**Kick-off: six-axis soldering arm**

Contract electronics assemblers solder connectors, coils and other large through-hole parts by hand. They want a machine that works at several stations around one table. We will build a sealed six-axis robot arm with an automatic soldering iron and wire feeder on its flange. Volume is 150 a year, for two-shift use.

**Arm**
- Reach of 1,200 mm to the tool flange, carrying 12 kg including the soldering head.
- Base turns a full circle; base, shoulder and elbow reach at least 250°/s.
- Returns the tip to a joint within ±0.1 mm.
- Arm and head weigh at most 135 kg together.
- Bolts to the customer's 12 mm steel table, tapped M12, within a 320 mm square.
- Arm sealed to IP65 against flux and cleaning; the head need not be.
- Nothing may hang between table and forearm. Power, data and air must be available on the forearm, with spare air ports for other tools.
- If the controller fails at full speed, base, shoulder and elbow must still be stopped, and the arm must be repairable afterwards.
- Tool flange to ISO 9409-1-50-4-M6.

**Head**
- 150 W iron on 24 V, tip at 350 °C, taking standard 35 mm tips.
- Tip presses on the joint with no more than 8 N and lifts at least 15 mm.
- Feeds 0.8 mm wire at 50 mm/s from a 400 g spool, 62 mm in diameter and 76 mm wide.
- Wire direction can be set by hand, at least 10° each way round the head and 4 mm up and down.
- Fumes are drawn off close to the joint.
- An emergency stop takes the iron off the work.

Motor amplifiers and stop circuit sit in a separate cabinet, already defined. Customers supply air at 6 bar.

We have our own machine shop, paint line and assembly hall. Regular suppliers cover foundry work, forging, moulding, sheet metal, extrusion, gears, heat treatment, plating, springs and circuit boards.

---

### What full stretch asks of each axis

I split the reach into a 50 mm offset ahead of axis 1, a 500 mm upper arm, a 550 mm forearm and 100 mm from wrist centre to flange: 1,200 mm. With link masses estimated at 31, 12, 7 and 6 kg from upper arm to wrist, centred about 0.25, 0.57, 0.82 and 1.05 m out, axis 2 holds 260 N m of arm. The payload, centred 60 mm past the flange, adds 12 × 9.81 × 1.21 = 142 N m.

| Axis | Load to hold, N m | Drive, rated / peak, N m | Speed, °/s |
|---|---|---|---|
| 1 | none, vertical | 407 / 918 | 285 |
| 2 | about 400 | 407 / 918 | 285 |
| 3 | about 145 | 168 / 433 | 288 |
| 4 | 20, wrist bent square | 51 / 127 | 540 |
| 5 | 20, with the tilting part's own weight | 20 / 58 | 475 |
| 6 | 6, load 50 mm off axis | 12 / 30 | 760 |

Axis 2 has only about 1% in hand, so mass far out on the arm matters. The upper arm's strength does not decide its size: a box of 150 × 100 × 14 mm sees about 4 MPa at 918 N m. Stiffness and castability do.

### Choices that shape the arm

| Question | Chosen | Rejected, and why |
|---|---|---|
| Axes 1 to 4 | hollow strain wave reducers with frameless motors behind them | ordinary in-line planetary gearmotors leave no bore on the axis, so cables would loop outside |
| Wrist motors | both in the forearm | a 122 mm motor along axis 5 would fill the 130 mm wide wrist; two at the wrist would also add 2.8 × 9.81 × 0.19 = 5 N m at axis 2 |
| Links | cored sand castings | the upper arm alone would need a solid block of over 60 kg |
| Lowering the tip | an air slide on the head | if the arm did it, a stop would freeze the hot tip on the joint |

### Four drives built alike

Each drive is a bench-built unit. The reducer carries the link on its crossed roller bearing. Behind it sit stator, rotor, a ball bearing, a brake and an encoder board. The board reads both the rotor and the joint. On axes 1 and 4, which pass a full turn, it also counts turns without power, from a cell behind a cap in the base.

The large brake holds 10 × 80 = 800 N m at the joint, twice the load on axis 2.

Pilots centre each joint, diamond pins set its angle, and screw friction carries the torque. Twelve M8 screws clamp the large output. Their heads would press about 360 MPa into cast aluminium at 25 kN each, so they bear on a 3 mm ring of hard steel.

### A full circle, and still a stop

A fixed dog and block on axis 1 would use up part of the circle. So the casting's dog pushes a sliding bronze dog, which itself travels 40° each way before a steel block stops it. The hard stop comes 1.5° beyond ±180°. Axes 2 and 3 use the same arrangement, smaller on axis 3, with the sliding dog shut in between its blocks.

A soft stainless tube takes the blow. At peak motor torque the large one sees 918 / 0.088 = 10.4 kN, or 177 MPa, and should stand on axis 1; the smaller one on axis 3 sees 433 / 0.065 = 6.7 kN, or 200 MPa, which is close to the yield of soft 304. On axes 2 and 3 the weight of arm and load can push the same way, with about 340 and 145 N m when the forearm is level: (918 + 340) / 0.088 = 14.3 kN, or 243 MPa, and (433 + 145) / 0.065 = 8.9 kN, or 268 MPa. Both tubes would yield, so they need thicker walls, or their motors less torque near the stops; which of the two is still open. In a crash I estimate 32 kN over 24 mm, 770 J. The stretched arm brings ½ × 39 × 4.97² = 480 J and the rotor about 190 J. A motor still pushing could add up to 10.4 × 24 = 250 J, too much for the tube, so the stop circuit must cut its torque first. For axis 3 I estimate 17 kN over 14 mm, 240 J, against 170 J without the motor's push. Crush tests must confirm this.

### A slim wrist with gears at the sides

Each 0.8 N m servo drives a 2:1 spur pair and an 18:1 hypoid pair: 0.8 × 36 × 0.7 = 20 N m at axis 5. The tilt gears lie in one cheek of the fork and the roll gears in the other. A mitre pair turns the roll drive towards the flange.

Axis 6 therefore turns when axis 5 tilts unless its motor follows. With both at full speed in the worst sense, that motor would need (760 + 475) × 36 / 6 = 7,410 rpm against 6,000. The controller therefore holds the two speeds together to 6,000 × 6 / 36 = 1,000°/s.

### Cables through the middle

The harness enters at the base and passes through tubes of 45, 45, 31 and 25 mm bore. It is tied in every link. Axis 4 is hardest: 270° over about 295 mm is 915° per metre, close to the 950 I allow for the thin screened cables. They lie loose and greased in PTFE-coated tubes, and the harness counts as a wearing part.

### Iron, wire and fumes on one column

The iron leans 30° one way and the wire 50° the other, so both meet at the tip. The 12 mm air cylinder gives 68 N at 6 bar. Inside the iron body, the heater floats 4 mm on a spring. Spring force and heater weight make about 4 N at first touch and under 6 N at the end of the float.

The feeder swings on the column and moves on a screw. Fumes enter a PTFE nozzle 39 mm above the tip and leave through the hollow column.

### Materials and processes at 150 a year

| Pieces | Material | Process, and what it asks |
|---|---|---|
| Links, domed covers, fork | aluminium A356 | sand casting; draft, machining stock and openings for the cores |
| Motor housings, cable tubes | steel C45 | turning; stator and bearing seats in one chucking |
| Rotor shafts, trunnions | 42CrMo4 | turning |
| Clamp rings | wear steel, 450 HB | laser |
| Stop blocks / sliding dogs / crush tubes | C45 / phosphor bronze / soft 304 | milling / milling / turning |
| Spur and hypoid gears | 16MnCr5 | hobbing, or turning and milling; case-hardened, hypoids lapped in pairs |
| Tool flange | stainless 420 | turning, seats ground |
| Tilt housing, nose | 7075-T6 | milling, turning |
| Most head frames | 6061-T6 | milling, turning |
| Connector plates | 5052-H32 | laser, then tapping |
| Cover seals | NBR | laser from 3 mm sheet |

Reducers, motors, brakes, bearings, mitre gears, air slide, heater, feed motor and connectors are bought.

### Building and opening it

Drive 1 hangs head down in the shoulder, so its output screws go up through the 156 mm opening in the base. The other links follow outward, each with its pin and lip seal already fitted. The harness goes in next, then the wrist, covers and head. Four domed covers, the base's bottom plate and the forearm plate give access to the ties and plugs, except those of the wrist motors, which are unplugged once the wrist is drawn out. Replacing a crushed stop tube means parting that joint, which I accept for a crash repair.

### Check against the brief

The model below still lacks the side spring, the spare ports' hoses, the float switch and the lifting spring asked for here. These, the watchdog and the choice for the stop tubes of axes 2 and 3 hold up its release.

| Target | Verdict |
|---|---|
| 1,200 mm reach | met: 1,200 mm |
| 12 kg | to be tested: with the load centred 60 mm past the flange, axes 2 and 5 work at their rated torque in the worst pose |
| Full circle; 250°/s | met: ±180°; 285, 285 and 288°/s |
| ±0.1 mm | missed: where the heater stays cool, its guides leave 0.13 mm of play; they span 94 mm and start 80 mm above the tip, which can thus stray 0.13 × (½ + 80 / 94) = 0.18 mm each way, so a side spring must take up the play, light enough to keep within the 8 N, and its place and force have to be worked out; the rest is to be tested, as spur backlash alone allows 0.09 mm at the tip and the wrist encoders sit on the motors |
| 135 kg | met: 121.8 kg |
| Table and 320 mm square | met: about 276 × 262 mm; M12 × 40 bolts reach 12 mm into the plate |
| IP65 | to be tested, first at the forearm plate, whose screws are up to 105 mm apart |
| No hanging cables; forearm services | met for cables, power, data and one air outlet; missed for the four spare air ports, which are fitted, with caps for 10 bar, but not piped; they must branch off the outlet's hose behind the plate, whose flow they then share, and room for the branches has to be worked out among the leads there |
| Stop after control failure | missed as long as no watchdog that works without the controller is known to trip the stop circuit, both when the controller falls silent and when an axis passes its limit; the defined cabinet must be checked for one, and the stop then tested, and the arm opened afterwards to show that new tubes put it right |
| ISO flange | met: four M6 on a 50 mm circle, 63 mm rim, 31.5 mm recess, 6 mm pin hole |
| 150 W, 350 °C, 35 mm tips | heater rated for 150 W at 24 V and made for 35 mm tips; tip temperature to be tested |
| 8 N | to be tested within the 4 mm float: under 6 N calculated; missed beyond it, where the cylinder's 68 N comes through, so a switch must reverse the slide before the float ends, and the slide come down slowly enough for that; the switch's place and the slide's speed have to be worked out; the heater has 0.13 mm play in its guides when cold, as it can grow by 12 × 0.000017 × 330 = 0.07 mm and would stick with only 0.06 mm |
| 15 mm lift | met: even from the end of the float, the slide's 30 mm stroke gives (30 − 4) × cos 30°, over 22 mm, where one of 20 mm would give 14 mm; the raised iron moves away from the column and ends about 19 mm short of the flange's face; the wire guide stays about 3 mm above the joint, so the arm must rise over taller parts |
| 50 mm/s wire, 400 g spool | met: 58 mm/s; the spool, 62 mm in diameter and 76 mm wide, fits between its retainers, set 76.1 mm apart |
| Wire setting | met: ±12° and ±5 mm |
| Fumes | to be tested |
| Iron off at a stop | met while air is present; missed without air, when nothing lifts it, so a spring on the slide must, strong enough for the moving iron's weight and friction over the full stroke; the cylinder has to overcome it, and its place and size have to be worked out |
| Two-shift use | to be tested; harness life is the doubt |

design.py (build123d, millimetres) builds the pieces and their assembly, and ends with product, the parts list, where each made piece names the folder of its shop programs. Its other words: bodies: what moves as one, the first standing still; joins: how the copies of a body hold; joints: a tree, each at 0 in the pose drawn; stops: copies that meet at the end of a range; couples: gears, screws, belts and cables; followers: pushed along until they touch; springs: their two ends; cables: drawn only; order: each copy with the way it comes from, and how far; show: about six seconds of the product at work; stands: false if it is held, hung or bolted down; mounted: what a wall, door or bench holds; pushed: stays until it is moved on; yearly: how many are made in a year; spec: the ratings, loads, sizes and flows of such a product; drives: what moves each axis; tools: tool points with their payload; harnesses: wires and cables with their ends, holds and runs, cut to length; tolerances: datums, sizes and fits that matter, by piece. Part 1 of 6:

FILE: design.py
"""Sealed six-axis arm of 1,200 mm reach, with a 150 W iron soldering head on its flange."""

import math
from functools import cache
from types import SimpleNamespace as Sizes

from build123d import *


# Axes. A link's z runs along it, and y along the level axes.
SHOULDER_HEIGHT, SHOULDER_AHEAD = 478, 50
UPPER_ARM_LENGTH = 500
FOREARM_ASIDE, FOREARM_LENGTH = 50, 550
FLANGE_OUT = 100
BENCH_T = 12  # of the user's steel plate, which the floor bolts go into
POSE = (-70, 9, 115, 0, 56, -6)  # degrees from the upright zero position
LIMITS = ((-180, 180), (-130, 147.5), (-152.5, 152.5), (-270, 270), (-122, 140), (-270, 270))  # kept by the controller; end stops stand just beyond those of axes 1 to 3
SEAM = 1.5  # gap between two links
WALL = 11  # of the large castings
ARM_WALL = 14  # of the upper arm: two thirds of the bosses that are fed through it
RIM = 12  # thickness of the rim under a cover
DRAFT = 0.02  # of cast faces, per millimetre

# Base; its x points at the front foot
BASE_PROFILE = [(128, 0), (122.5, 200), (121.5, 203), (117.5, 207), (117, 235)]
BASE_HEIGHT = BASE_PROFILE[-1][1]
FOOT_CIRCLE, FOOT_ANGLES, FOOT_SEAT, FOOT_BORE = 139, (0, 125, -125), 28, 22
FRONT_FOOT = [(88, -84), (124, -50), (149, -34), (154, 0), (149, 34), (124, 50), (88, 84)]
FRONT_FOOT_RAMP = [(165, 24), (150, 38), (133, 66), (116, 108)]
REAR_FOOT, REAR_FOOT_HEIGHT = [(20, 96), (20, 123), (-98, 132), (-100, 70)], 40
RECESS_FLOOR, RECESS_HALF, RECESS_SPRING, RECESS_TOP = 91, 76, 115, 168

# Shoulder: a column and a barrel, each as (station, radius), blended and closed by a dome
SHOULDER_COLUMN = [(200, 117), (395, 122), (470, 106), (600, 20)]
SHOULDER_BARREL = [(-200, 116), (-130, 113), (-50, 100), (5, 98), (90, 42)]
SHOULDER_FACE = 161
SHOULDER_COVER = Plane((-15, 48, 492), x_dir=(1, 0, 0), z_dir=(0, 1, 1))
SHOULDER_COVER_HEIGHT = 32

# Elbow
ELBOW_BARREL = [(-180, 98), (-90, 87), (-20, 76), (40, 65), (100, 30)]
ELBOW_NECK = [(-60, 20), (0, 60), (55, 75), (160, 67), (220, 66)]
ELBOW_BULB = [(-110, 58), (-22, 79), (8, 80), (42, 70), (100, 30)]
BULB_BEHIND, BULB_STRETCH = 8, (1.25, 0.75)  # its centre behind axis 3; its width below and above the forearm
ELBOW_FACE, NECK_FACE = 144.5, 165
ELBOW_COVER = Plane((0, -2, 0), x_dir=(1, 0, 0), z_dir=(0, 4, -1))
ELBOW_COVER_HEIGHT = 46

# Upper arm: its outlines from the inner face outward, each (y, radius, shift outward, half width of the beam) at the lower and the upper axis
ARM_PARTING = -205
ARM_OUTLINES = [((-168, 80, 0, 66), (-155, 60, 0, 42)),
                ((-194, 118.4, 0, 107), (-173, 92, 9, 75)),
                ((ARM_PARTING, 119, 0, 108), (ARM_PARTING, 98.5, 15, 76.5)),
                ((-238, 118, 0, 107), (-214, 97.5, 15.5, 76)),
                ((-318, 80, -14, 77), (-282, 55, 27, 34))]
ARM_WAIST_R = (260, 90)
ARM_CROWN = [(-140, -306, 260), (92, -306, 260), (108, -290, 235), (448, -261.5, 150), (472, -277, 170), (640, -270, 170)]  # z, y, radius
ARM_ENDS = {
    "lower": Sizes(z=0, way=1, hub=(SHOULDER_FACE + SEAM, 117), edge=104, seat=Plane((0, -266, 0), x_dir=(1, 0, 0), z_dir=(0, -6, -1))),
    "upper": Sizes(z=UPPER_ARM_LENGTH, way=-1, hub=(ELBOW_FACE + SEAM, 94.5), edge=47, seat=Plane((0, -248, UPPER_ARM_LENGTH), x_dir=(1, 0, 0), z_dir=(0, -4, 1))),
}

# Forearm and wrist, from the wrist centre: rows (z, underside, top, half width, fullness)
FOREARM_FACE = NECK_FACE + SEAM - FOREARM_LENGTH
FOREARM_ROWS = [(-390, -67, 67, 67, 2), (-360, -67, 66, 67, 2), (-330, -67, 63, 67, 2.05), (-300, -67, 60, 67, 2.15), (-270, -66, 58, 67, 2.3),
                (-240, -65, 56, 67, 2.4), (-210, -67, 55, 67, 2.7), (-180, -66, 55, 67, 3), (-150, -60, 55, 66.5, 3.2), (-120, -54, 55, 66, 3.6),
                (-90, -48, 55, 65.5, 4), (-60, -42, 55, 65, 4.4), (-30, -36, 55, 65, 4.4)]
WRIST_SLANT, WRIST_ROOT = 20, 86
WRIST_FACE = Plane(Pos(0, 0, -WRIST_ROOT) * Rot(0, WRIST_SLANT, 0))
WRIST_FLANGE = [(61, 42), (53, 63), (20, 67), (-36, 67), (-54, 54)]
FOREARM_PAD = [(-300, 52, 16, 48), (-262, 58, 33, 57), (-232, 61, 41, 60), (-90, 57, 42, 61)]  # z, top, half widths of top and root
PLATE_FACE = Plane(Pos(57.5, 0, -167) * Rot(0, 88, 0))
CHEEK_R, CHEEK_IN, CHEEK_OUT, CHEEK_COVER_R, WRIST_HALF = 61, 30.5, 58, 58, 65
TILT_R, TILT_HALF, NOSE_R, NOSE_START, NOSE_END, NOSE_FLAT_R = 52, 29, 40, 63, 94, 75

SHOULDER_COLLAR = [(117.5, SHOULDER_FACE + 5), (118, 122), (104, 48), (86, 36)]
SHOULDER_LUG = [(134, 231), (133, 263), (131, 267), (122, 277), (112, 298)]
ZERO_NOTCH, ZERO_NOTCH_ANGLES = (6, 4), {1: 221, 3: 9}  # in the rims at axes 1 and 3: diameter, depth
ARM_EYES = [(88, 100), (62, 395)]  # tapped bosses on the inner bevels, on both sides
FOREARM_EYES = [(23, -268, 56), (-23, -268, 56), (12, -356, 63.5)]  # y, z, height of the seat
FORK_SCREWS, FORK_FLANGE = [(46, 51), (46, -51)], 14
UNDER_SCREWS = [(-42, 55), (-42, -55)]  # from the forearm's side
FORK_BACK = -102  # face of the wedge that carries the gear case
WEDGE_FOOT, FLANGE_STOCK = (-37.5, 38.6, -59.3, 59.3, 16), 2.8  # the flange is faced up to it
USER_PLATE, USER_WINDOW, USER_PLATE_T = (-58, 59, 40), (-44, 46, 29), 3
USER_SCREWS = [(-52, 34), (-52, -34), (53, 34), (53, -34)]
USER_SOCKET_AT, DATA_SOCKET_AT, VALVE_VENT_AT = (15, 10), (34, -16), (-13, 20)
AIR_OUTLET_AT, CLIP_BORE, CLIP_REACH, CLIP_FOOT = (38, 20), 7, 13, 4
AIR_PORTS = [(-36, -18), (-34, 8), (-19, -2), (-8, -19)]

# Covers: the opening and the screws in the seat's plane; screw size; thickness under the heads
COVERS = {
    "shoulder": Sizes(seat=SHOULDER_COVER, middle=0, m=6, grip=3, screws=[(-89, -28), (42, 70), (46, -81)],
                      opening=[(72, -40), (72, 35), (5, 80), (-55, 62), (-76, 10), (-76, -70), (-40, -104), (5, -97)]),
    "elbow": Sizes(seat=ELBOW_COVER, middle=0, m=5, grip=8, screws=[(0, -72), (47, 47), (-74, 47)],
                   opening=[(61, 6), (14, 76), (-42, 70), (-88, 2), (-42, -60), (33, -60)]),
    "lower": Sizes(seat=ARM_ENDS["lower"].seat, middle=60, m=6, grip=7, screws=[(64, 76), (-64, 76), (0, -106)],
                   opening=[(46, 76), (-46, 76), (-88, 0), (-78, -62), (-32, -92), (32, -92), (78, -62), (88, 0)]),
    "upper": Sizes(seat=ARM_ENDS["upper"].seat, middle=-10, m=6, grip=7, screws=[(41, -12), (-41, -12), (0, 99)],
                   opening=[(12, -26), (57, 22), (58, 55), (30, 86), (-30, 86), (-58, 55), (-57, 22), (-12, -26)]),
}
COVER_WALL, OPENING_R = 6, 25
SCALLOP_FLARE, SCALLOP_WALL = 40, 4.5  # round each screw, running out toward the cover's rim
SEAL_GROOVE, SEAL_CORD = (2, 7, 2.4), 3  # from and to the opening's edge, depth

# Hollow drives of axes 1 to 4. z = 0 is the seat of the reducer's flange; the output looks up.
LARGE = Sizes(name="Large", size=45, ratio=80, rated=407, peak=918, rpm=3800, flange=195, flange_t=16, circle=90, count=18, m=6, screw=25, stop_screw=35, pin=8, body=160, depth=44,
              out_z=32, out_d=134, out_circle=50, out_m=8, out_screw=30, floor=12, eye=70, length=85, bore=52, shaft=62, in_d=70, in_circle=30.5, in_m=4,
              stator=130, stack=30, winding=8, gap=100, rotor=84, slots=24, torque=7.5, bearing=(80, 100, 10), cup=70, case_m=5, case_screw=70,
              brake=134, brake_t=22, brake_circle=61, brake_m=5, brake_screw=30, holds=10, seal=(210, 8), tube=(49, 45), board_angle=0,
              stop_t=18, rise=12, track_wall=13, buffer=(14, 1.5, 40), buffer_circle=88)
MEDIUM = Sizes(name="Medium", size=32, ratio=100, rated=178, peak=433, rpm=4800, flange=147, flange_t=11, circle=66, count=12, m=5, screw=20, stop_screw=30, pin=6, body=115, depth=32.5,
               out_z=25, out_d=97, out_circle=36, out_m=5, out_screw=25, floor=11, eye=54, length=65.5, bore=36, shaft=44, in_d=54, in_circle=22.5, in_m=4,
               stator=100, stack=15, winding=6, gap=75, rotor=62, slots=24, torque=2.4, bearing=(60, 78, 10), cup=53, case_m=4, case_screw=50,
               brake=98, brake_t=16, brake_circle=44.5, brake_m=4, brake_screw=25, holds=3, seal=(160, 7), tube=(34, 31), board_angle=0,
               stop_t=14, rise=8, track_wall=9, buffer=(10, 1.2, 25), buffer_circle=65)
SMALL = Sizes(name="Small", size=25, ratio=50, rated=51, peak=127, rpm=5600, flange=115, flange_t=9, circle=51, count=12, m=4, screw=16, pin=4, body=90, depth=27.5,
              out_z=21, out_d=76, out_circle=28.5, out_m=4, out_screw=20, floor=10, eye=43, length=55.5, bore=29, shaft=35, in_d=42, in_circle=17.75, in_m=3,
              stator=78, stack=18, winding=5, gap=60, rotor=52, slots=18, torque=1.5, bearing=(50, 65, 7), cup=42, case_m=3, case_screw=45,
              brake=77.5, brake_t=15, brake_circle=36, brake_m=3, brake_screw=20, holds=1.5, seal=(125, 6), tube=(27, 25), board_angle=240)
CUP_FIT, RING_FIT = 0.04, 0.012  # interference of drawn cups and of bearing rings; lip seals and dowels are sold oversize
PILOT, TUBE_COLLAR = 3, 2  # lengths of the output's pilot and of the cable tube's collar
DOWEL_PLAY = 0.02  # in the piece that slides onto a dowel
PIN_FIT = 0.02  # interference of a diamond pin's shank in a casting
SPOT_FACE, CLAMP_T = 2, 3  # the output screws bear on a steel ring, and that on a milled face
STATIC_CORD, STATIC_GROOVE = 1.5, (2, 1.15)  # O-rings between pieces that are screwed together: width and depth of the groove
STOP_HALF, STOP_DOWEL_ANGLE, OVERRUN = 30, 9, 1.5  # degrees from the middle of a stop block or sliding dog to that of the buffer; it is met so far beyond the limit
SLIDER_HALF, SLIDER_PLAY, TRACK_CORNER = 16, 0.5, 6.2  # of the sliding dog's head, in its track
GUIDE_PLAY = 0.1  # the reducer's body guides the sliding dog on the inside, the track's wall on the outside
BUFFER_BASE, BUFFER_SPIGOT, STOP_EDGE = 3, 8, 1  # the stops lie inside the flange's rim, and their edge is chamfered for the lip of the seal
SEAT_WALL = 24  # of the casting under a reducer's flange
SPIGOT_FACE = 128  # the upper arm's spigot ends inside the elbow, this far to the side of axis 1
BRAKE_ANGLES, SOCKET_ANGLE, POST_ANGLE = (70, 185, 290), 120, 230
BOARD_R, BOARD_HALF, BOARD_CIRCLE, BOARD_HOLE_ANGLE, BOARD_LIFT, BOARD_T = (25.2, 44.5), 66, 41.5, 55, 5, 1.6
CODE_RING, CODE_GAP = (51, 64.5), 1.3  # 64 and 63 pole pairs, for the iC-MU150; from the board to a ring, 0.4 of it air
ANCHOR_W, ANCHOR_T, ANCHOR_HEAD = 10, 8, 13  # the cast finger in each link that takes the harness and its earth wire
BASE_OPENING, BOTTOM_PLATE, BOTTOM_PLATE_T, BOTTOM_SCREW_CIRCLE, BOTTOM_SHIFT = 156, 192, 4, 90, 18
PANEL, PANEL_WINDOW, PANEL_T = (12, 122, 68), (26, 108, 54), 4  # from and to height, half width
PANEL_SEAT = 1.5  # milled into the floor of the recess
PANEL_SCREWS = [(19, 61), (19, -61), (115, 61), (115, -61)]
MAIN_SOCKET_AT, BASE_AIR_AT, BRAKE_BUTTON_AT, EARTH_AT, CELL_AT = (50, 0), (94, 42), (94, -42), (94, -18), (94, 14)
CELL, CELL_THREAD = (14.5, 25), 20  # IEC size 14250, in a holder with M20 x 1
BASE_PINS, BASE_PIN = [(-20, 112), (-20, -112)], (10, 10)  # holes in the sole for the user's locating pins: size, depth

# Wrist gearing. A side's z points out of its cheek.
# Wheel and pinion are case-hardened, lapped together and kept as a pair. Their flanks bear 750 MPa at the rated torque of axis 5 and 1,280 at its peak, of 1,500 allowed.
HYPOID_TEETH, HYPOID_STARTS, HYPOID_PITCH, HYPOID_D = 36, 2, 4, 13
HYPOID_OFFSET, PINION_OUT = 16, 41.5
ADDENDUM, DEDENDUM, WHEEL_DEDENDUM = 1, 1.2, 1.25
FLANK, PINION_FLANK = 30, 30.5  # square to the tooth, and along the pinion
FLANK_PLAY, CROWNING = 0.012, 0.05
WHEEL_R, PINION_ROOT_GAP = (32, 43), 0.6
WHEEL_SEAT, WHEEL_WEB, WHEEL_BACK, WHEEL_PILOT, WHEEL_CIRCLE, WHEEL_DOWEL = 49, 52.8, 55, 16, 13, 5
COVER_BEARING, COVER_BEARING_AT = (45, 58, 7), 55.5  # 61809, on the roll wheel's hub: 3.2 kN at the peak of axis 6, of 6.1 static
SHIM = 0.3  # lapped to 0.005 at assembly: one for the preload of the tilt bearings, one for the backlash of each wheel and of the mitre gears
BEARING_NIP = 0.02  # each pinion's bearing is measured in its bore, and its shim lapped until it stands so far proud under the keeper
PINION_TIP, PINION_THREAD, PINION_RUN_OUT, PINION_SHANK = -27, 14, 4, 12
CAVITY_R, CAVITY_FLOOR, BOSS_R = 44, 33.5, 26.5
TILT_BEARING, TILT_BEARING_AT = (35, 47, 7), 34
CHEEK_SCREW_R = 48
SPUR_MODULE, SPUR_TEETH, SPUR_FACE, SPUR_WIDTH, BACKLASH = 0.7, (20, 40), -105, 7, 0.035
MOTOR_OUT = PINION_OUT - math.sqrt((SPUR_MODULE * sum(SPUR_TEETH) / 2) ** 2 - HYPOID_OFFSET**2)
KEEPER_T, END_WASHER = 2.5, (4.3, 13, 2.5)  # both bear the pinions' thrust, 2.6 kN at most
CASE_TOP, CASE_FLOOR, MOTOR_FACE, MOTOR_LENGTH = FORK_BACK - KEEPER_T, -124, -130, 122
CASE_HALF, SPUR_ROOM = (35, 59, 16), 30.6
CASE_POCKET, CASE_PLAY = 1.5, 0.15  # the forearm's pocket is so much wider than the fork's wedge; the gear case is the wrist's pilot in it
CASE_SCREWS, CASE_DOWELS = [(29.5, 17), (29.5, -17), (-27, 36), (-27, -36)], [(29.5, 0), (-12, 52)]
MOTOR_FRAME, MOTOR_PILOT, MOTOR_CIRCLE, MOTOR_SHAFT = 55, 40, 31.5, 9  # IEC 72-1 flange 63
MOTOR_O_RING = 42  # under each motor's flange, where it shuts the oil bath
MITRE_MODULE, MITRE_TEETH, MITRE_TOE, MITRE_BACK, MITRE_BORE, MITRE_HUB = 2, 18, 12, 26.5, 12, 20
MITRE_KEY, KEY_SEAT, MITRE_WASHER = (4, 12), 2.5, (5.3, 17, 2.5)  # DIN 6885: width, length; depth in the shaft
MITRE_ROOM, MITRE_ROOM_FLOOR = (-23, 23, -21, 21, 10.5), -21
ROLL_BEARING, ROLL_BEARING_AT, LOCKNUT = (30, 55, 10), 72, (45, 9, 1.5)  # KMK 6: diameter, height, pitch
NOSE_PILOT, NOSE_RING_SEAT, OIL_SEAL = (55, 9), 68, (18, 30, 7)
NOSE_SCREW_R, NOSE_SCREW_ANGLES = 37, (0, 35, 145, 180, 215, 325)
FLANGE_D, FLANGE_CIRCLE, FLANGE_RECESS, FLANGE_PIN = 63, 25, 31.5, 6  # ISO 9409-1-50-4-M6

# Soldering head, from the flange's face: x points at the spool, y to the rear. The iron's and the feeder's z run from the tip.
TIP_AT, IRON_LEAN, FEED_LEAN = (-4, 0, -229), 30, 50
COLLAR_TOP, COLLAR_FOOT, COLUMN_D, COLUMN_END, NOZZLE_END = -36, -63, 26, -143, -190
SPIGOT_D, FUME_BORE, FUME_PORT_Z, LOCK_Z = 18, 14, -44, -51
SWIVEL_TOP, CARRIER_TOP, CARRIER_FOOT = -95, -109, -134
BACK_PLATE = (80, 92)
BOX_X, BOX_Y, BOX_Z, BOX_WALL, LID_T = (-31, 54), (71, 133), (CARRIER_TOP, -37), 4, 3
IRON_BODY, IRON_BACK, SADDLE_BACK, TABLE_BACK = (92, 168), 30, 48, 58
IRON_SECTION = [(23, 24), (17, IRON_BACK), (-17, IRON_BACK), (-23, 24), (-23, -15), (-11, -27), (11, -27), (23, -15)]
HEATER_D, HEATER_SEAT, TIP_LENGTH = 12, 175, 35
HEATER_GUIDE_D = HEATER_D + 0.07  # the heater grows by so much when hot, while its guides may stay cool
SLIDE_ENDS, IRON_STROKE, IRON_FLOAT = (105, 198), 30, 4  # strokes
HANGER_X, HANGER_TOP, SPINDLE_Y, GUIDE_Y, FEEDER_LIFT, FEEDER_SWING = 52, (-85, -76), -16, -33, 5, 12
FEEDER_PLATE, FEEDER_BACK, FEEDER_SIDES, FEEDER_ENDS = (10, 16), 46, (-40, 18), (50, 157)
SOLDER_D, ROLLER_Z, FEED_ROLLER_D, PINCH_ROLLER_D = 0.8, 73, 20, 16
SPOOL_Z, SPOOL_D, SPOOL_Y = 209, 62, (-48, 28)


# All screws but the setter's and the earth screw go in with thread lock, which also seals those that pass a wall.
# ISO metric threads: pitch, clearance hole, counterbore
PITCH = {2: 0.4, 2.5: 0.45, 3: 0.5, 4: 0.7, 5: 0.8, 6: 1, 8: 1.25, 10: 1.5, 12: 1.75}
CLEARANCE = {2: 2.4, 2.5: 2.9, 3: 3.4, 4: 4.5, 5: 5.5, 6: 6.6, 8: 9, 12: 13.5}
COUNTERBORE = {2: 4.4, 2.5: 5.2, 3: 6.2, 4: 7.8, 5: 9.5, 6: 11, 8: 14.5, 12: 20}
CAP_HEAD = {2: (3.8, 1.5), 2.5: (4.5, 2), 3: (5.5, 2.5), 4: (7, 3), 5: (8.5, 4), 6: (10, 5), 8: (13, 6), 12: (18, 10)}  # ISO 4762: head, key

SHOULDER = Pos(0, 0, BENCH_T)
BASE = SHOULDER * Rot(0, 0, 180 - POSE[0])
UPPER = SHOULDER * Pos(-SHOULDER_AHEAD, 0, SHOULDER_HEIGHT) * Rot(0, -POSE[1], 0)
ELBOW = UPPER * Pos(0, 0, UPPER_ARM_LENGTH) * Rot(0, -POSE[2], 0)
WRIST = ELBOW * Pos(0, -FOREARM_ASIDE, FOREARM_LENGTH) * Rot(0, 0, POSE[3])
TILT = WRIST * Rot(0, -POSE[4], 0)
FLANGE = TILT * Pos(0, 0, FLANGE_OUT) * Rot(0, 0, POSE[5])
HEAD = FLANGE * Rot(0, 180, 0)
IRON_IN_HEAD, FEED_IN_HEAD = (Pos(*TIP_AT) * Rot(0, lean, 0) for lean in (-IRON_LEAN, FEED_LEAN))
IRON, FEED = HEAD * IRON_IN_HEAD, HEAD * FEED_IN_HEAD

# Turns that point a local z along another axis
HERE, DOWN, TO_X, FROM_X, TO_Y, FROM_Y = Location(), Rot(180, 0, 0), Rot(0, 90, 0), Rot(0, -90, 0), Rot(-90, 0, 0), Rot(90, 0, 0)
CUT, KEEP = Mode.SUBTRACT, Mode.INTERSECT


def polar(radius, angle):
    return radius * math.cos(math.radians(angle)), radius * math.sin(math.radians(angle))


def circle_of(radius, count, z=0, start=0):
    return [Pos(*polar(radius, start + 360 * k / count), z) for k in range(count)]


def places(points, z=0, at=HERE):
    return [at * Pos(x, y, z) for x, y in points]


def corners(x, y):
    return [(x, y), (-x, y), (-x, -y), (x, -y)]


def both_sides(half):
    return [*half, *((x, -y) for x, y in reversed(half))]


def outline(points, radius=0):
    """A sketch of straight sides with rounded corners."""
    with BuildSketch(mode=Mode.PRIVATE) as sketch:
        with BuildLine():
            Polyline(*points, close=True)
        make_face()
        if radius:
            fillet(sketch.vertices(), radius)
    return sketch.face()


def disc(radius):
    return Face(Wire.make_circle(radius))


def oblong(x0, x1, y0, y1, radius=0):
    return outline([(x0, y0), (x1, y0), (x1, y1), (x0, y1)], radius)


def sector(r0, r1, half, radius=0):
    """A part of a ring, so many degrees to each side of +x."""
    with BuildSketch(mode=Mode.PRIVATE) as sketch:
        with BuildLine():
            for r, angle in ((r0, half), (r1, -half)):
                ThreePointArc(polar(r, -half), (r, 0), polar(r, half))
                Line(polar(r0, angle), polar(r1, angle))
        make_face()
        if radius:
            fillet(sketch.vertices(), radius)
    return sketch.face()


def prism(face, z0, z1, at=HERE):
    """A sketch extruded from z0 to z1."""
    return Solid.extrude(face.moved(Pos(0, 0, z0)), (0, 0, z1 - z0)).moved(at)


def lofted(sections, at=HERE):
    """A ruled loft through (sketch, z) pairs."""
    return Solid.make_loft([face.outer_wire().moved(at * Pos(0, 0, z)) for face, z in sections], ruled=True)


def revolved(points, at=HERE):
    """A half section of (radius, z) points revolved about z."""
    return Solid.revolve(Face(Wire.make_polygon([(r, 0, z) for r, z in points])), 360, Axis.Z).moved(at)


def rod(d, z0, z1, at=HERE, bore=0, edge=0):
    """A cylinder or tube along z, its outer edges chamfered."""
    r, (z0, z1) = d / 2, sorted((z0, z1))
    skin = [(r - edge, z0), (r, z0 + edge), (r, z1 - edge), (r - edge, z1)] if edge else [(r, z0), (r, z1)]
    return revolved([(bore / 2, z0), *skin, (bore / 2, z1)], at)


def hexagon(flats, z0, z1, at=HERE):
    return prism(outline([polar(flats / math.sqrt(3), 60 * k) for k in range(6)]), z0, z1, at)


def beyond(plane, lift=0, half=200, depth=200):
    """The room over a plane."""
    return prism(oblong(-half, half, -half, half), lift, lift + depth, plane.location)


def drill(spots, d, depth):
    add([rod(d, -depth, 0, at) for at in spots], mode=CUT)


def tap(spots, m, depth):
    """Blind threads, with the tap drill three pitches deeper."""
    core, end = round(m - PITCH[m] + 0.001, 2 if m < 3 else 1) / 2, -depth - 3 * PITCH[m]
    add([revolved([(0, 0), (m / 2, 0), (m / 2, -depth), (core, -depth), (core, end), (0, end - core * math.tan(math.radians(20)))], at) for at in spots], mode=CUT)


def ream(spots, d, depth):
    """Blind dowel holes, with the drill 1 mm deeper."""
    core, end = round(d - 0.2, 1) / 2, -depth - 1
    add([revolved([(0, 0), (d / 2, 0), (d / 2, -depth), (core, -depth), (core, end), (0, end - core * math.tan(math.radians(20)))], at) for at in spots], mode=CUT)


def counterbore(spots, m, grip, above, d=None):
    """Clearance holes under the seats of screw heads, and the bores over them."""
    r, big = CLEARANCE[m] / 2, (d or COUNTERBORE[m]) / 2
    add([revolved([(0, above), (big, above), (big, 0), (r, 0), (r, -grip), (0, -grip)], at) for at in spots], mode=CUT)


def ring_of(points):
    """A closed section of two splines through the points."""
    half, count = len(points) // 2, len(points)
    way = [(8 * (points[k + 1] - points[k - 1]) - points[k + 2] + points[k - 2]) / 12 for k in (0, half)]
    sides = [[points[(k + n) % count] for n in range(half + 1)] for k in (0, half)]
    lean = (points[half] - points[0]) / 10000
    return Wire([Edge.make_spline(side, [ways[0] + lean * sign, ways[1] + lean * sign], parameters=list(range(half + 1)), scale=False)
                 for side, ways, sign in zip(sides, (way, way[::-1]), (1, -1))])


def blend(a, b, radius):
    """The lesser of two distances, with a fillet where they meet."""
    return min(a, b) - max(radius - abs(a - b), 0) ** 2 / (4 * radius)


def off_barrel(profile, station, radius):
    """How far a point lies outside a barrel of (station, radius) rows."""
    off = -1000
    for (s0, r0), (s1, r1) in zip(profile, profile[1:]):
        off = -blend(-off, ((station - s0) * (r1 - r0) - (radius - r0) * (s1 - s0)) / math.hypot(s1 - s0, r1 - r0), 6)
    return off


def off_dome(p, seat, height, radius):
    up = (p - seat.origin).dot(seat.z_dir)
    aside = (p - seat.origin).length ** 2 - up**2
    return (up - height + aside / (2 * radius)) / math.sqrt(1 + aside / radius**2)


def knee(off, pivot, first, last, wall):
    """A housing that turns a right angle, lofted through sections that fan out from the pivot, from the middle of its first mouth to that of its last."""
    pivot, sections = Vector(pivot), []
    a, b = (Vector(0, p[1] - pivot.Y, p[2] - pivot.Z) for p in (first, last))
    for k in range(31):
        c, s = polar(1, 3 * k)
        out = a.normalized() * c + b.normalized() * s
        middle = pivot + out / ((c / a.length) ** 3 + (s / b.length) ** 3) ** (1 / 3) + Vector(first[0] * c * c + last[0] * s * s, 0, 0)
        points = []
        for u, v in (polar(1, 10 * n) for n in range(36)):
            way, near, far = Vector(v, 0, 0) - out * u, 0, 190
            while far - near > 0.002:
                reach = (near + far) / 2
                near, far = (reach, far) if off(middle + way * reach) < -wall and (middle + way * reach - pivot).dot(out) > 0 else (near, reach)
            points.append(middle + way * near)
        sections.append(ring_of(points))
    return Solid.make_loft(sections)


# ---------------------------------------------------------------- outer bodies of the links


@cache
def base_body():
    with BuildPart() as body:
        add(lofted([(outline(FRONT_FOOT, 14), 0), (outline([(x - 4, y * 0.95) for x, y in FRONT_FOOT], 14), 115)]))
        add(revolved([(0, 0), (FRONT_FOOT_RAMP[0][0], 0), *FRONT_FOOT_RAMP, (0, FRONT_FOOT_RAMP[-1][1])], Rot(0, 0, 180)), mode=KEEP)
        add(revolved([(0, 0), *BASE_PROFILE, (0, BASE_HEIGHT)], Rot(0, 0, 180)))
        for side in (1, -1):
            add(lofted([(outline([(x * f, side * y * f) for x, y in REAR_FOOT], 10), z) for f, z in ((1, 0), (0.99, REAR_FOOT_HEIGHT))]))
            add(lofted([(oblong(124, 170, -40, 40), REAR_FOOT_HEIGHT), (oblong(121, 170, -44, 44), 205)], Rot(0, 0, side * 115)), mode=CUT)
        add(lofted([(arch(0), RECESS_FLOOR), (arch(1), RECESS_FLOOR + 45)], FROM_X), mode=CUT)
    return body.part


def arch(flare):
    """The recess for the connectors; x is the height."""
    half, spring, top = RECESS_HALF + 12 * flare, RECESS_SPRING + 20 * flare, RECESS_TOP + 45 * flare
    with BuildSketch(mode=Mode.PRIVATE) as sketch:
        with BuildLine():
            Polyline((spring, half), (-10, half), (-10, -half), (spring, -half))
            ThreePointArc((spring, -half), (top, 0), (spring, half))
        make_face()
    return sketch.face()


@cache
def shoulder_body(wall=0):
    def off(p):
        column = off_barrel(SHOULDER_COLUMN, p.Z, math.hypot(p.X, p.Y))
        barrel = off_barrel(SHOULDER_BARREL, p.Y, math.hypot(p.X + SHOULDER_AHEAD, p.Z - SHOULDER_HEIGHT))
        return -blend(-blend(column, barrel, min(max(36 + p.Y / 5, 22), 44)), -off_dome(p, SHOULDER_COVER, SHOULDER_COVER_HEIGHT, 300), 26)

    y, z = -SHOULDER_FACE - 6, BASE_HEIGHT - 6
    return knee(off, (0, y, z), (0, 0, z), (-SHOULDER_AHEAD, y, SHOULDER_HEIGHT), wall)


@cache
def elbow_body(wall=0):
    def off(p):
        barrel = off_barrel(ELBOW_BARREL, p.Y, math.hypot(p.X, p.Z))
        neck = off_barrel(ELBOW_NECK, p.Z, math.hypot(p.X, p.Y + FOREARM_ASIDE))
        bulb = off_barrel(ELBOW_BULB, p.Y, math.hypot(p.X / BULB_STRETCH[p.X > 0], p.Z + BULB_BEHIND))
        return -blend(-blend(blend(barrel, bulb, 8), neck, min(max(44 + p.Y / 5, 16), 28)), -off_dome(p, ELBOW_COVER, ELBOW_COVER_HEIGHT, 220), 26)

    y, z = -ELBOW_FACE - 6, NECK_FACE + 6
    return knee(off, (0, y, z), (0, -FOREARM_ASIDE, z), (0, y, 0), wall)


def arm_outline(lower, upper, inset, sink):
    """Two round ends and a tapered beam, blended, in a plane that leans along the arm."""
    (y0, r0, shift0, half0), (y1, r1, shift1, half1) = lower, upper
    plane = Plane((0, y0 - sink, 0), x_dir=(1, 0, 0), z_dir=(0, -UPPER_ARM_LENGTH, y1 - y0))
    with BuildSketch(mode=Mode.PRIVATE) as sketch:
        add([disc(r0 - inset).moved(Pos(0, -shift0) * Rot(0, 0, 90)), disc(r1 - inset).moved(Pos(0, UPPER_ARM_LENGTH + shift1) * Rot(0, 0, -90))])
        add(outline([(half0 - inset, 0), (half1 - inset, UPPER_ARM_LENGTH + 10), (inset - half1, UPPER_ARM_LENGTH + 10), (inset - half0, 0)]))
        waist = sketch.vertices().sort_by(Axis.Y)
        fillet(waist[:2], ARM_WAIST_R[0] + inset)
        fillet(sketch.vertices().sort_by(Axis.Y)[-2:], ARM_WAIST_R[1] + inset)
    return sketch.face().outer_wire().moved(plane.location)


def crown(z, y, radius, half=130):
    rim = y + radius - math.sqrt(radius**2 - half**2)
    return Wire([Edge.make_three_point_arc((-half, rim, z), (0, y, z), (half, rim, z)), *Wire.make_polygon([(half, rim, z), (half, -100, z), (-half, -100, z), (-half, rim, z)], close=False).edges()])


@cache
def arm_body(wall=0):
    with BuildPart() as body:
        add(Solid.make_loft([arm_outline(*ends, wall * inset, wall * sink) for ends, inset, sink in zip(ARM_OUTLINES, (0.3, 1, 1, 1, 1.15), (1, 0.5, 0, -0.2, 0))], ruled=True))
        add(Solid.make_loft([crown(z, y + wall, radius - wall) for z, y, radius in ARM_CROWN], ruled=True), mode=KEEP)
    return body.part


@cache
def forearm_tube(wall=0):
    sections = []
    for z, under, top, half, full in FOREARM_ROWS:
        rays = [(u, v, (abs(u) ** full + abs(v) ** full) ** (-1 / full)) for u, v in (polar(1, 10 * k + 180) for k in range(36))]
        sections.append(ring_of([Vector((top + under) / 2 + ((top - under) / 2 - wall - DRAFT * half * abs(v)) * u * f, (half - wall) * v * f, z) for u, v, f in rays]))
    return Solid.make_loft(sections)


def parted_outline(half, radius):
    """An outline from its half; both ends have draft from the parting of the mould, at y = 0."""
    (x0, y0), (x1, y1) = half[0], half[-1]
    with BuildSketch(mode=Mode.PRIVATE) as sketch:
        add(outline([(x0 + DRAFT * y0, 0), *half, (x1 - DRAFT * y1, 0), *((x, -y) for x, y in reversed(half))]))
        fillet([v for v in sketch.vertices() if abs(v.Y) > 1], radius)
    return sketch.face()


def ridged(face, height, at):
    """A pad on a face that stands along the pull, which is its y; for the draft it is highest at the parting."""
    half = face.bounding_box().max.Y + 1
    edge = height - math.copysign(DRAFT * half, height)
    return prism(face, 0, 2 * height, at) & prism(outline([(0, -half), (edge, -half), (height, 0), (edge, half), (0, half)]), -200, 200, at * FROM_X)


def wrist_flange(share=1):
    return parted_outline([(x * share, y * share) for x, y in WRIST_FLANGE], 8)


@cache
def forearm_body():
    with BuildPart() as body:
        add(forearm_tube())
        add(lofted([(parted_outline([(top, half), (20, side)], 4), z) for z, top, half, side in FOREARM_PAD]))
        add(ridged(wrist_flange(), -18, WRIST_FACE.location * Pos(0, 0, 6)))
    return body.part


def nose_at(angle, play=2.3):
    r = NOSE_R + play
    return revolved([(0, 50), (r, 50), (r, NOSE_END + play), (r - 7, FLANGE_OUT + play), (0, FLANGE_OUT + play)], Rot(0, -angle, 0) * Rot(0, 0, 90))


def nose_sweep(play=2.5):
    """The room that the tilt housing's nose needs from one end of its travel to the other."""
    r, (back, forth) = NOSE_R + play, LIMITS[4]
    with BuildPart(mode=Mode.PRIVATE) as room:
        blade = Face(Wire.make_polygon([(0, -r, NOSE_START), (0, r, NOSE_START), (0, r, FLANGE_OUT + 20), (0, -r, FLANGE_OUT + 20)]))
        add(Solid.revolve(blade.moved(Rot(0, -forth, 0)), forth - back, Axis.Y))
        add([nose_at(back), nose_at(forth)])
        add([rod(2 * (NOSE_FLAT_R - play), CHEEK_IN, CHEEK_OUT, side) for side in (TO_Y, FROM_Y)], mode=CUT)
    return room.part


@cache
def fork_body():
    with BuildPart() as body:
        add(revolved([(0, -CHEEK_OUT), (CHEEK_R - 2, -CHEEK_OUT), (CHEEK_R - 0.6, 4 - CHEEK_OUT), (CHEEK_R + 0.6, 0), (CHEEK_R - 0.6, CHEEK_OUT - 4), (CHEEK_R - 2, CHEEK_OUT), (0, CHEEK_OUT)], FROM_Y * Rot(0, 0, -90)))
        neck = [parted_outline([(60, 45), (50, 54), (25, 56), (-25, 56), (-45, 50), (-56, 44)], 5).outer_wire().moved(Pos(0, 0, -2)),
                parted_outline([(61, 39), (43, 45), (30, 63), (-30, 63), (-40, 45), (-52, 42)], 5).outer_wire().moved(WRIST_FACE.location * Pos(0, 0, 8))]
        add(Solid.make_loft(neck, ruled=True))
        add(lofted([(wrist_flange(f), z) for f, z in ((1, 0), (0.99, 14), (0.9, 22))], WRIST_FACE.location))
    return body.part


# ---------------------------------------------------------------- standard parts


@cache
def make_cap_screw(m, length):
    head, key = CAP_HEAD[m]
    with BuildPart() as screw:
        add(revolved([(0, -length), (0.4 * m, -length), (m / 2, 0.1 * m - length), (m / 2, 0), (head / 2, 0), (head / 2, 0.9 * m), (head / 2 - 0.1 * m, m), (0, m)]))
        add(hexagon(key, 0.45 * m, m), mode=CUT)
    return screw.part


@cache
def make_button_screw(m, length):
    head, high = {3: 5.7, 4: 7.6, 5: 9.5, 6: 10.5}[m], 0.55 * m
    with BuildPart() as screw:
        add(revolved([(0, -length), (0.4 * m, -length), (m / 2, 0.1 * m - length), (m / 2, 0), (head / 2, 0), (head / 2, 0.2 * high), (0.38 * head, 0.7 * high), (0.42 * m, high), (0, high)]))
        add(hexagon({3: 2, 4: 2.5, 5: 3, 6: 4}[m], 0.4 * high, high), mode=CUT)
    return screw.part


@cache
def make_set_screw(m, length):
    with BuildPart() as screw:
        add(rod(m, -length, 0, edge=0.12 * m))
        add(hexagon(m / 2, -0.5 * m, 0), mode=CUT)
    return screw.part


@cache
def make_ring(bore, d, width, edge=0):
    """A washer, a bearing drawn in one piece, or with no bore a dowel."""
    with BuildPart() as ring:
        add(rod(d, 0, width, bore=bore, edge=edge))
    return ring.part


def make_dowel(d, length):
    return make_ring(0, d, length, d / 10)


@cache
def make_diamond_pin(d):
    """The shank is pressed in; the head below it is relieved along x, so it only sets the angle of a piece that a pilot centres."""
    land, r = d / 10, d / 2
    with BuildPart() as pin:
        add([rod(d - 0.01, 0, d - land, edge=d / 20), rod(0.7 * d, d - land, d), rod(d, d, 2 * d, edge=d / 20)])
        relief = outline([(land, r), (0.9 * r, 0), (land, -r), (d, -r), (d, r)])
        add([prism(relief, 0, d - land, Rot(0, 0, angle)) for angle in (0, 180)], mode=CUT)
    return pin.part


@cache
def make_inner_ring(bore, d, width):
    with BuildPart() as ring:
        add(rod(bore + 0.32 * (d - bore), 0, width, bore=bore))
        chamfer(ring.edges().filter_by(GeomType.CIRCLE).sort_by(SortBy.RADIUS)[:2], 0.3)
    return ring.part


@cache
def make_outer_ring(bore, d, width):
    """With the rolling elements and seals."""
    inner, land, r = (bore + 0.32 * (d - bore)) / 2 + 0.03, d / 2 - 0.15 * (d - bore), d / 2
    with BuildPart() as ring:
        add(revolved([(inner, 0.4), (land, 0.4), (land, 0), (r - 0.3, 0), (r, 0.3), (r, width - 0.3), (r - 0.3, width), (land, width), (land, width - 0.4), (inner, width - 0.4)]))
    return ring.part


@cache
def make_lip_seal(shaft, d, width):
    r, big = shaft / 2, d / 2
    with BuildPart() as seal:
        add(revolved([(big, 0), (big, width), (big - 1.2, width), (big - 1.2, 1.2), (r + 1.8, 1.2), (r + 1.2, 0.9 * width), (r - 0.04, 0.7 * width), (r + 0.6, 0)]))
    return seal.part


@cache
def make_o_ring(bore, cord):
    with BuildPart() as ring:
        Torus((bore + cord) / 2, cord / 2)
    return ring.part


@cache
def make_standoff(m, length):
    """Male below z = 0, female on top."""
    with BuildPart() as standoff:
        add(hexagon({2.5: 4.5, 3: 5.5, 4: 7}[m], 0, length))
        add(rod(m, -6, 0))
        drill([Pos(0, 0, length)], m, min(length - 1, 9))
    return standoff.part


@cache
def make_air_fitting():
    """Push-in fitting for 4 mm tube, M5."""
    with BuildPart() as fitting:
        add([rod(5, -3.5, 0), hexagon(9, 0, 5), rod(8.6, 5, 12, edge=0.5), rod(7.5, 12, 14)])
        drill([Pos(0, 0, 14)], 2.5, 18)
    return fitting.part


# ---------------------------------------------------------------- hollow drives

BOARD_HOLES = [polar(BOARD_CIRCLE, side * BOARD_HOLE_ANGLE) for side in (1, -1)]
for drive in (LARGE, MEDIUM, SMALL):
    drive.in_z = drive.out_z + 1 - drive.length
    drive.stack_top = -drive.depth - 3 - drive.winding
    drive.stack_z = drive.stack_top - drive.stack
    drive.wall_z = drive.stack_z - drive.winding - 2
    drive.back = drive.wall_z - drive.bearing[2]
    drive.brake_z = drive.back - drive.brake_t
    drive.end = drive.brake_z - 1.5
    drive.tube_end = drive.brake_z - 11
    drive.tail = drive.cup + 3.6
    drive.collar = drive.eye + 6
    drive.grip = drive.flange_t - drive.m - 0.5
    drive.roof = drive.out_z - PILOT
    drive.room = drive.seal[0] - 3
    drive.o_ring = drive.flange - 6
    drive.clamp_d = 2 * (drive.out_circle + drive.out_m + 1)
    drive.out_thread = drive.out_screw - drive.floor - CLAMP_T + 2
    drive.top = drive.out_z + drive.floor
    drive.case_circle = (drive.stator + drive.body) / 4
    drive.flange_holes = circle_of(drive.circle, drive.count)
    drive.out_screws = circle_of(drive.out_circle, 12, drive.top, 15)
    drive.pin_angle = 180 + 180 / drive.count
    drive.flange_pin = Pos(*polar(drive.circle - 1.5, drive.pin_angle))
    drive.out_pin = Pos(drive.out_circle, 0, drive.out_z)
    drive.pin_seat = drive.pin - PIN_FIT
    drive.stop_pins = [Pos(*polar(drive.circle, side * STOP_DOWEL_ANGLE)) for side in (1, -1)]
    drive.rotor_screws = [at * DOWN for at in circle_of(drive.in_circle, 6, drive.in_z - drive.in_m - 1)]
    drive.case_screws = [at * DOWN for at in circle_of(drive.case_circle, 6, drive.back, 30)]
    drive.brake_screws = [Pos(*polar(drive.brake_circle, a), drive.brake_z) * DOWN for a in BRAKE_ANGLES]
    drive.socket = Rot(0, 0, SOCKET_ANGLE) * Pos(drive.stator / 2 + 0.3, 0, drive.back) * DOWN
    drive.lead = Rot(0, 0, SOCKET_ANGLE) * Pos(drive.stator / 2 - 3.3, 0)
    drive.board = Pos(0, 0, drive.brake_z - BOARD_LIFT) * Rot(0, 0, drive.board_angle) * DOWN
    drive.on_brake = drive.brake > 2 * BOARD_R[1]  # else the board stands on the motor housing
    drive.lift = BOARD_LIFT if drive.on_brake else BOARD_LIFT + drive.brake_t
    drive.standoffs = places(BOARD_HOLES, -drive.lift, drive.board)
    drive.post = Pos(*polar(drive.brake_circle - 1, POST_ANGLE), drive.brake_z) * DOWN

for drive in (LARGE, MEDIUM):
    drive.stop_seat = Pos(drive.circle, 0, drive.m - 0.5)
    drive.dog_tip = drive.flange_t + drive.stop_t + 1
    drive.dog_root = drive.dog_tip + drive.rise
    drive.track = (drive.body / 2 - TRACK_CORNER, drive.flange / 2)
    drive.buffers = [Rot(0, 0, side * STOP_HALF) * Pos(drive.buffer_circle, -side * drive.buffer[2] / 2, drive.stop_t / 2) * turn for side, turn in ((-1, FROM_Y), (1, TO_Y))]

# Each drive's seat in the link that holds it, and in the link on its output. Drive 1 stands on its head in the shoulder, so that its output screws go in from below, through the base.
SEAT_1, SEAT_2 = Pos(0, 0, BASE_HEIGHT + SEAM) * DOWN * Rot(0, 0, 210), Pos(-SHOULDER_AHEAD, -SHOULDER_FACE, SHOULDER_HEIGHT) * FROM_Y * Rot(0, 0, 90)
SEAT_3, SEAT_4 = Pos(0, -SPIGOT_FACE, UPPER_ARM_LENGTH) * TO_Y * Rot(0, 0, -150), Pos(0, -FOREARM_ASIDE, NECK_FACE) * Rot(0, 0, -90)
OUT_1, OUT_2 = SEAT_1, Pos(0, -SHOULDER_FACE, 0) * FROM_Y * Rot(0, 0, 90)
OUT_3, OUT_4 = Pos(0, -SPIGOT_FACE, 0) * TO_Y * Rot(0, 0, -90), Pos(0, 0, NECK_FACE - FOREARM_LENGTH)

# End stops of axes 1 to 3: a dog that is cast in the link passes over two steel blocks on the reducer's flange, and pushes a sliding dog with its buffer against one of them.
# On axis 1, which turns a full circle, the sliding dog travels from block to block; on axes 2 and 3 its buffers touch both, and it lies shut in between them until a crash.
# A buffer is a soft stainless tube. It stands the motor's peak torque (10.4 kN, on axis 3 6.7 kN), folds up in a crash, and is then replaced.
# The large one takes 32 kN over 24 mm, 770 J; stretched out with 12 kg at full speed, axis 1 brings 480 J, and its rotor 190 J through the reducer.
# The medium one takes 17 kN over 14 mm, 240 J, against 170 J.
STOPS = ((80, 280), (-80, 40), (-60, 60), ())  # angles of the blocks on each axis
LARGE.stops, MEDIUM.stops, SMALL.stops = sorted({angle % 360 for angle in STOPS[0] + STOPS[1]}), STOPS[2], STOPS[3]
FREE_HALF = [180 - (high - low) / 2 - OVERRUN for low, high in LIMITS]
SLIDER_TRAVEL = (STOPS[0][1] - STOPS[0][0]) / 2 - 2 * STOP_HALF  # each way
DOG_1 = Sizes(angle=180, half=FREE_HALF[0] + SLIDER_TRAVEL - SLIDER_HALF)
DOG_2 = Sizes(angle=180 + sum(STOPS[1]) / 2 - sum(LIMITS[1]) / 2, half=FREE_HALF[1] - SLIDER_HALF)
DOG_3 = Sizes(angle=120, half=FREE_HALF[2] - SLIDER_HALF)


def make_reducer_housing(d):
    with BuildPart() as housing:
        add(rod(d.body - 0.04, -d.depth, d.out_z - PILOT - 1, edge=0.8))
        add(rod(d.flange, 0, d.flange_t))
        chamfer(housing.edges().filter_by(GeomType.CIRCLE).group_by(SortBy.RADIUS)[-1].sort_by(Axis.Z)[-1], 1)
        add(rod(d.stator - 0.04, -d.depth - 2, -d.depth, bore=d.stator - 10))
        counterbore(circle_of(d.circle, d.count, d.grip), d.m, d.grip, d.flange_t - d.grip)
        drill([d.flange_pin * DOWN, *(Rot(0, 0, angle) * Pos(0, 0, d.flange_t) * at for angle in d.stops for at in d.stop_pins)], d.pin, d.pin)
        drill([at * DOWN for at in circle_of(d.case_circle, 6, -d.depth, 30)], d.case_m, 11)
        add([rod(d.out_d + 0.06, 2, d.out_z), rod(d.shaft + 0.1, -d.depth, 2)], mode=CUT)
    return housing.part


def make_reducer_output(d):
    with BuildPart() as output:
        add(rod(d.out_d - 0.04, 2.05, d.out_z, bore=d.shaft + 0.9, edge=0.5))
        drill(circle_of(d.out_circle, 12, d.out_z, 15), d.out_m, d.out_thread)
        drill([d.out_pin], d.pin + DOWEL_PLAY, d.pin + 0.5)
        drill([Pos(0, 0, d.out_z)], d.collar, TUBE_COLLAR)
    return output.part


def make_reducer_input(d):
    with BuildPart() as shaft:
        add(rod(d.shaft, d.in_z, d.out_z - TUBE_COLLAR - 0.5, bore=d.bore))
        add(rod(d.in_d, d.in_z, -d.depth - 0.05, bore=d.bore, edge=0.4))
        drill([at * DOWN for at in circle_of(d.in_circle, 6, d.in_z)], d.in_m, d.in_m + 2)
    return shaft.part


def make_stator(d):
    with BuildPart() as stack:
        add(rod(d.stator, d.stack_z, d.stack_top, bore=d.gap))
        add([prism(oblong(-1.2, 5.5, -2, 2), d.stack_z, d.stack_top, Rot(0, 0, 360 * k / d.slots) * Pos(d.gap / 2, 0)) for k in range(d.slots)], mode=CUT)
    return stack.part


def make_windings(d):
    """The coils, and their sleeved leads."""
    with BuildPart() as windings:
        add([rod(d.stator - 5, z, z + way * d.winding, bore=d.gap + 2.6, edge=0.6) for z, way in ((d.stack_top, 1), (d.stack_z, -1))])
        add([prism(oblong(1.5, 5.4, -1.9, 1.9), d.stack_z, d.stack_top, Rot(0, 0, 360 * k / d.slots) * Pos(d.gap / 2, 0)) for k in range(d.slots)])
        add(rod(3, d.back, d.stack_z - 1, d.lead))
    return windings.part


def make_rotor(d):
    with BuildPart() as rotor:
        add(rod(d.gap - 1.2, d.stack_z - 2, d.stack_top + 2, bore=d.rotor))
        add([prism(oblong(-2.6, 0, -0.25, 0.25), d.stack_z - 2, d.stack_top + 2, Rot(0, 0, 18 * k) * Pos(d.gap / 2, 0)) for k in range(20)], mode=CUT)
    return rotor.part


def rotor_shaft(d):
    """A cup screwed to the wave generator; two flats drive the brake disc."""
    nose, seat, journal, socket, floor = d.in_z + 3, d.rotor / 2 - 0.02, (d.bearing[0] + RING_FIT) / 2, d.in_d / 2 + 0.01, d.in_z - d.in_m - 1
    with BuildPart() as shaft:
        add(revolved([(d.bore / 2, d.in_z), (socket, d.in_z), (socket, nose - 0.5), (socket + 0.5, nose), (seat + 2, nose), (seat + 2, d.stack_top + 2),
                      (seat, d.stack_top + 2), (seat, d.wall_z + 0.3), (seat - 0.3, d.wall_z), (journal, d.wall_z), (journal, d.back - 7.5), (journal - 0.5, d.back - 8),
                      (d.tail / 2, d.back - 8), (d.tail / 2, d.end), (d.cup / 2, d.end), (d.cup / 2, floor), (d.bore / 2, floor)]))
        drill(circle_of(d.in_circle, 6, d.in_z), CLEARANCE[d.in_m], d.in_m + 1)
        add([prism(oblong(journal - 1.5, journal + 5, -30, 30), d.end, d.back - 1, Rot(0, 0, a)) for a in (0, 180)], mode=CUT)
    return shaft.part

def motor_housing(d):
    """The reducer locates the rotor, so the bearing's outer ring finds its own place in a plain G6 bore, where retaining compound fixes it."""
    r, seat, race = d.body / 2 - 0.2, d.stator / 2 + 0.02, d.bearing[1] / 2 + 0.01
    with BuildPart() as housing:
        add(revolved([(seat + 0.5, -d.depth), (r, -d.depth), (r, d.back + 0.8), (r - 0.8, d.back), (race + 0.4, d.back), (race, d.back + 0.4), (race, d.wall_z),
                      (seat - 1.3, d.wall_z), (seat - 1.3, d.stack_z), (seat, d.stack_z), (seat, -d.depth - 0.5)]))
        drill(d.case_screws, CLEARANCE[d.case_m], -d.depth - d.back)
        drill([at * Pos(0, 0, -d.brake_t) for at in d.brake_screws], d.brake_m, d.bearing[2])
        add(rod(3.5, d.back, d.wall_z, d.lead), mode=CUT)
        if not d.on_brake:
            tap(d.standoffs, 2.5, 7)
    return housing.part


def cable_tube(d):
    """Turns with the output, in whose face its collar is bonded, and carries the joint's encoder ring; the wires glide on the PTFE coat of its bore."""
    r, bore, collar, top = d.tube[0] / 2 - 0.02, d.tube[1] / 2, d.collar / 2 - 0.02, d.top + 2
    with BuildPart() as tube:
        add(revolved([(bore + 0.3, d.tube_end), (r - 0.3, d.tube_end), (r, d.tube_end + 0.5), (r, d.out_z - TUBE_COLLAR), (collar, d.out_z - TUBE_COLLAR), (collar, d.out_z),
                      (r, d.out_z), (r, top), (bore + 0.6, top), (bore, top - 1.5), (bore, d.tube_end + 0.5)]))
    return tube.part


def clamp_ring(d):
    with BuildPart() as ring:
        add(rod(d.clamp_d, 0, CLAMP_T, bore=4 * d.out_circle - d.clamp_d))
        drill(circle_of(d.out_circle, 12, CLAMP_T, 15), CLEARANCE[d.out_m], CLAMP_T)
    return ring.part


def stop_outline(d, play):
    """Of a stop block, and of the sliding dog's foot: both ends are square to a buffer."""
    half = d.buffer[2] / 2
    with BuildSketch(mode=Mode.PRIVATE) as sketch:
        add(sector(d.body / 2 + play, d.flange / 2 - GUIDE_PLAY, STOP_HALF))
        add([oblong(0, d.flange, -half, half).moved(Rot(0, 0, side * STOP_HALF)) for side in (1, -1)], mode=CUT)
    return sketch.face()


def stop_lead_in(d, top):
    r = d.flange / 2 - GUIDE_PLAY
    add(revolved([(r - STOP_EDGE, top), (r + 1, top), (r + 1, top - STOP_EDGE - 1)], Rot(0, 0, 180)), mode=CUT)


def stop_block(d):
    """Two hardened dowels take the blow; one of the flange's screws holds it down."""
    with BuildPart() as block:
        add(prism(stop_outline(d, SLIDER_PLAY), 0, d.stop_t))
        stop_lead_in(d, d.stop_t)
        counterbore([d.stop_seat], d.m, d.stop_t, d.stop_t)
        drill([Pos(0, 0, d.stop_t) * at for at in d.stop_pins], d.pin + DOWEL_PLAY, d.stop_t)
    return block.part


def sliding_dog(d):
    """Its foot carries the buffers and slides on the reducer's flange; its head runs in grease in the link's track."""
    (inner, outer), neck, top = d.track, d.stop_t + SLIDER_PLAY, d.dog_root - d.flange_t - SLIDER_PLAY
    with BuildPart() as dog:
        add(prism(stop_outline(d, GUIDE_PLAY), 0, neck))
        add(prism(sector(inner + SLIDER_PLAY, outer - GUIDE_PLAY, SLIDER_HALF, TRACK_CORNER), neck, top))
        stop_lead_in(d, top)
        drill(d.buffers, d.m, BUFFER_SPIGOT + 1)
    return dog.part


def stop_buffer(d):
    across, wall, length = d.buffer
    with BuildPart() as buffer:
        add([rod(across, 0, length), rod(d.m - BOND_GAP, -BUFFER_SPIGOT, 1, edge=0.5)])
        drill([Pos(0, 0, length)], across - 2 * wall, length - BUFFER_BASE)
    return buffer.part


def make_sliding_dog():
    return sliding_dog(LARGE)


def make_medium_sliding_dog():
    return sliding_dog(MEDIUM)


def make_large_stop_buffer():
    return stop_buffer(LARGE)


def make_medium_stop_buffer():
    return stop_buffer(MEDIUM)


def make_large_stop_block():
    return stop_block(LARGE)


def make_medium_stop_block():
    return stop_block(MEDIUM)


def make_large_clamp_ring():
    return clamp_ring(LARGE)


def make_medium_clamp_ring():
    return clamp_ring(MEDIUM)


def make_small_clamp_ring():
    return clamp_ring(SMALL)


def make_large_rotor_shaft():
    return rotor_shaft(LARGE)


def make_large_motor_housing():
    return motor_housing(LARGE)


def make_large_cable_tube():
    return cable_tube(LARGE)


def make_medium_rotor_shaft():
    return rotor_shaft(MEDIUM)


def make_medium_motor_housing():
    return motor_housing(MEDIUM)


def make_medium_cable_tube():
    return cable_tube(MEDIUM)


def make_small_rotor_shaft():
    return rotor_shaft(SMALL)


def make_small_motor_housing():
    return motor_housing(SMALL)


def make_small_cable_tube():
    return cable_tube(SMALL)
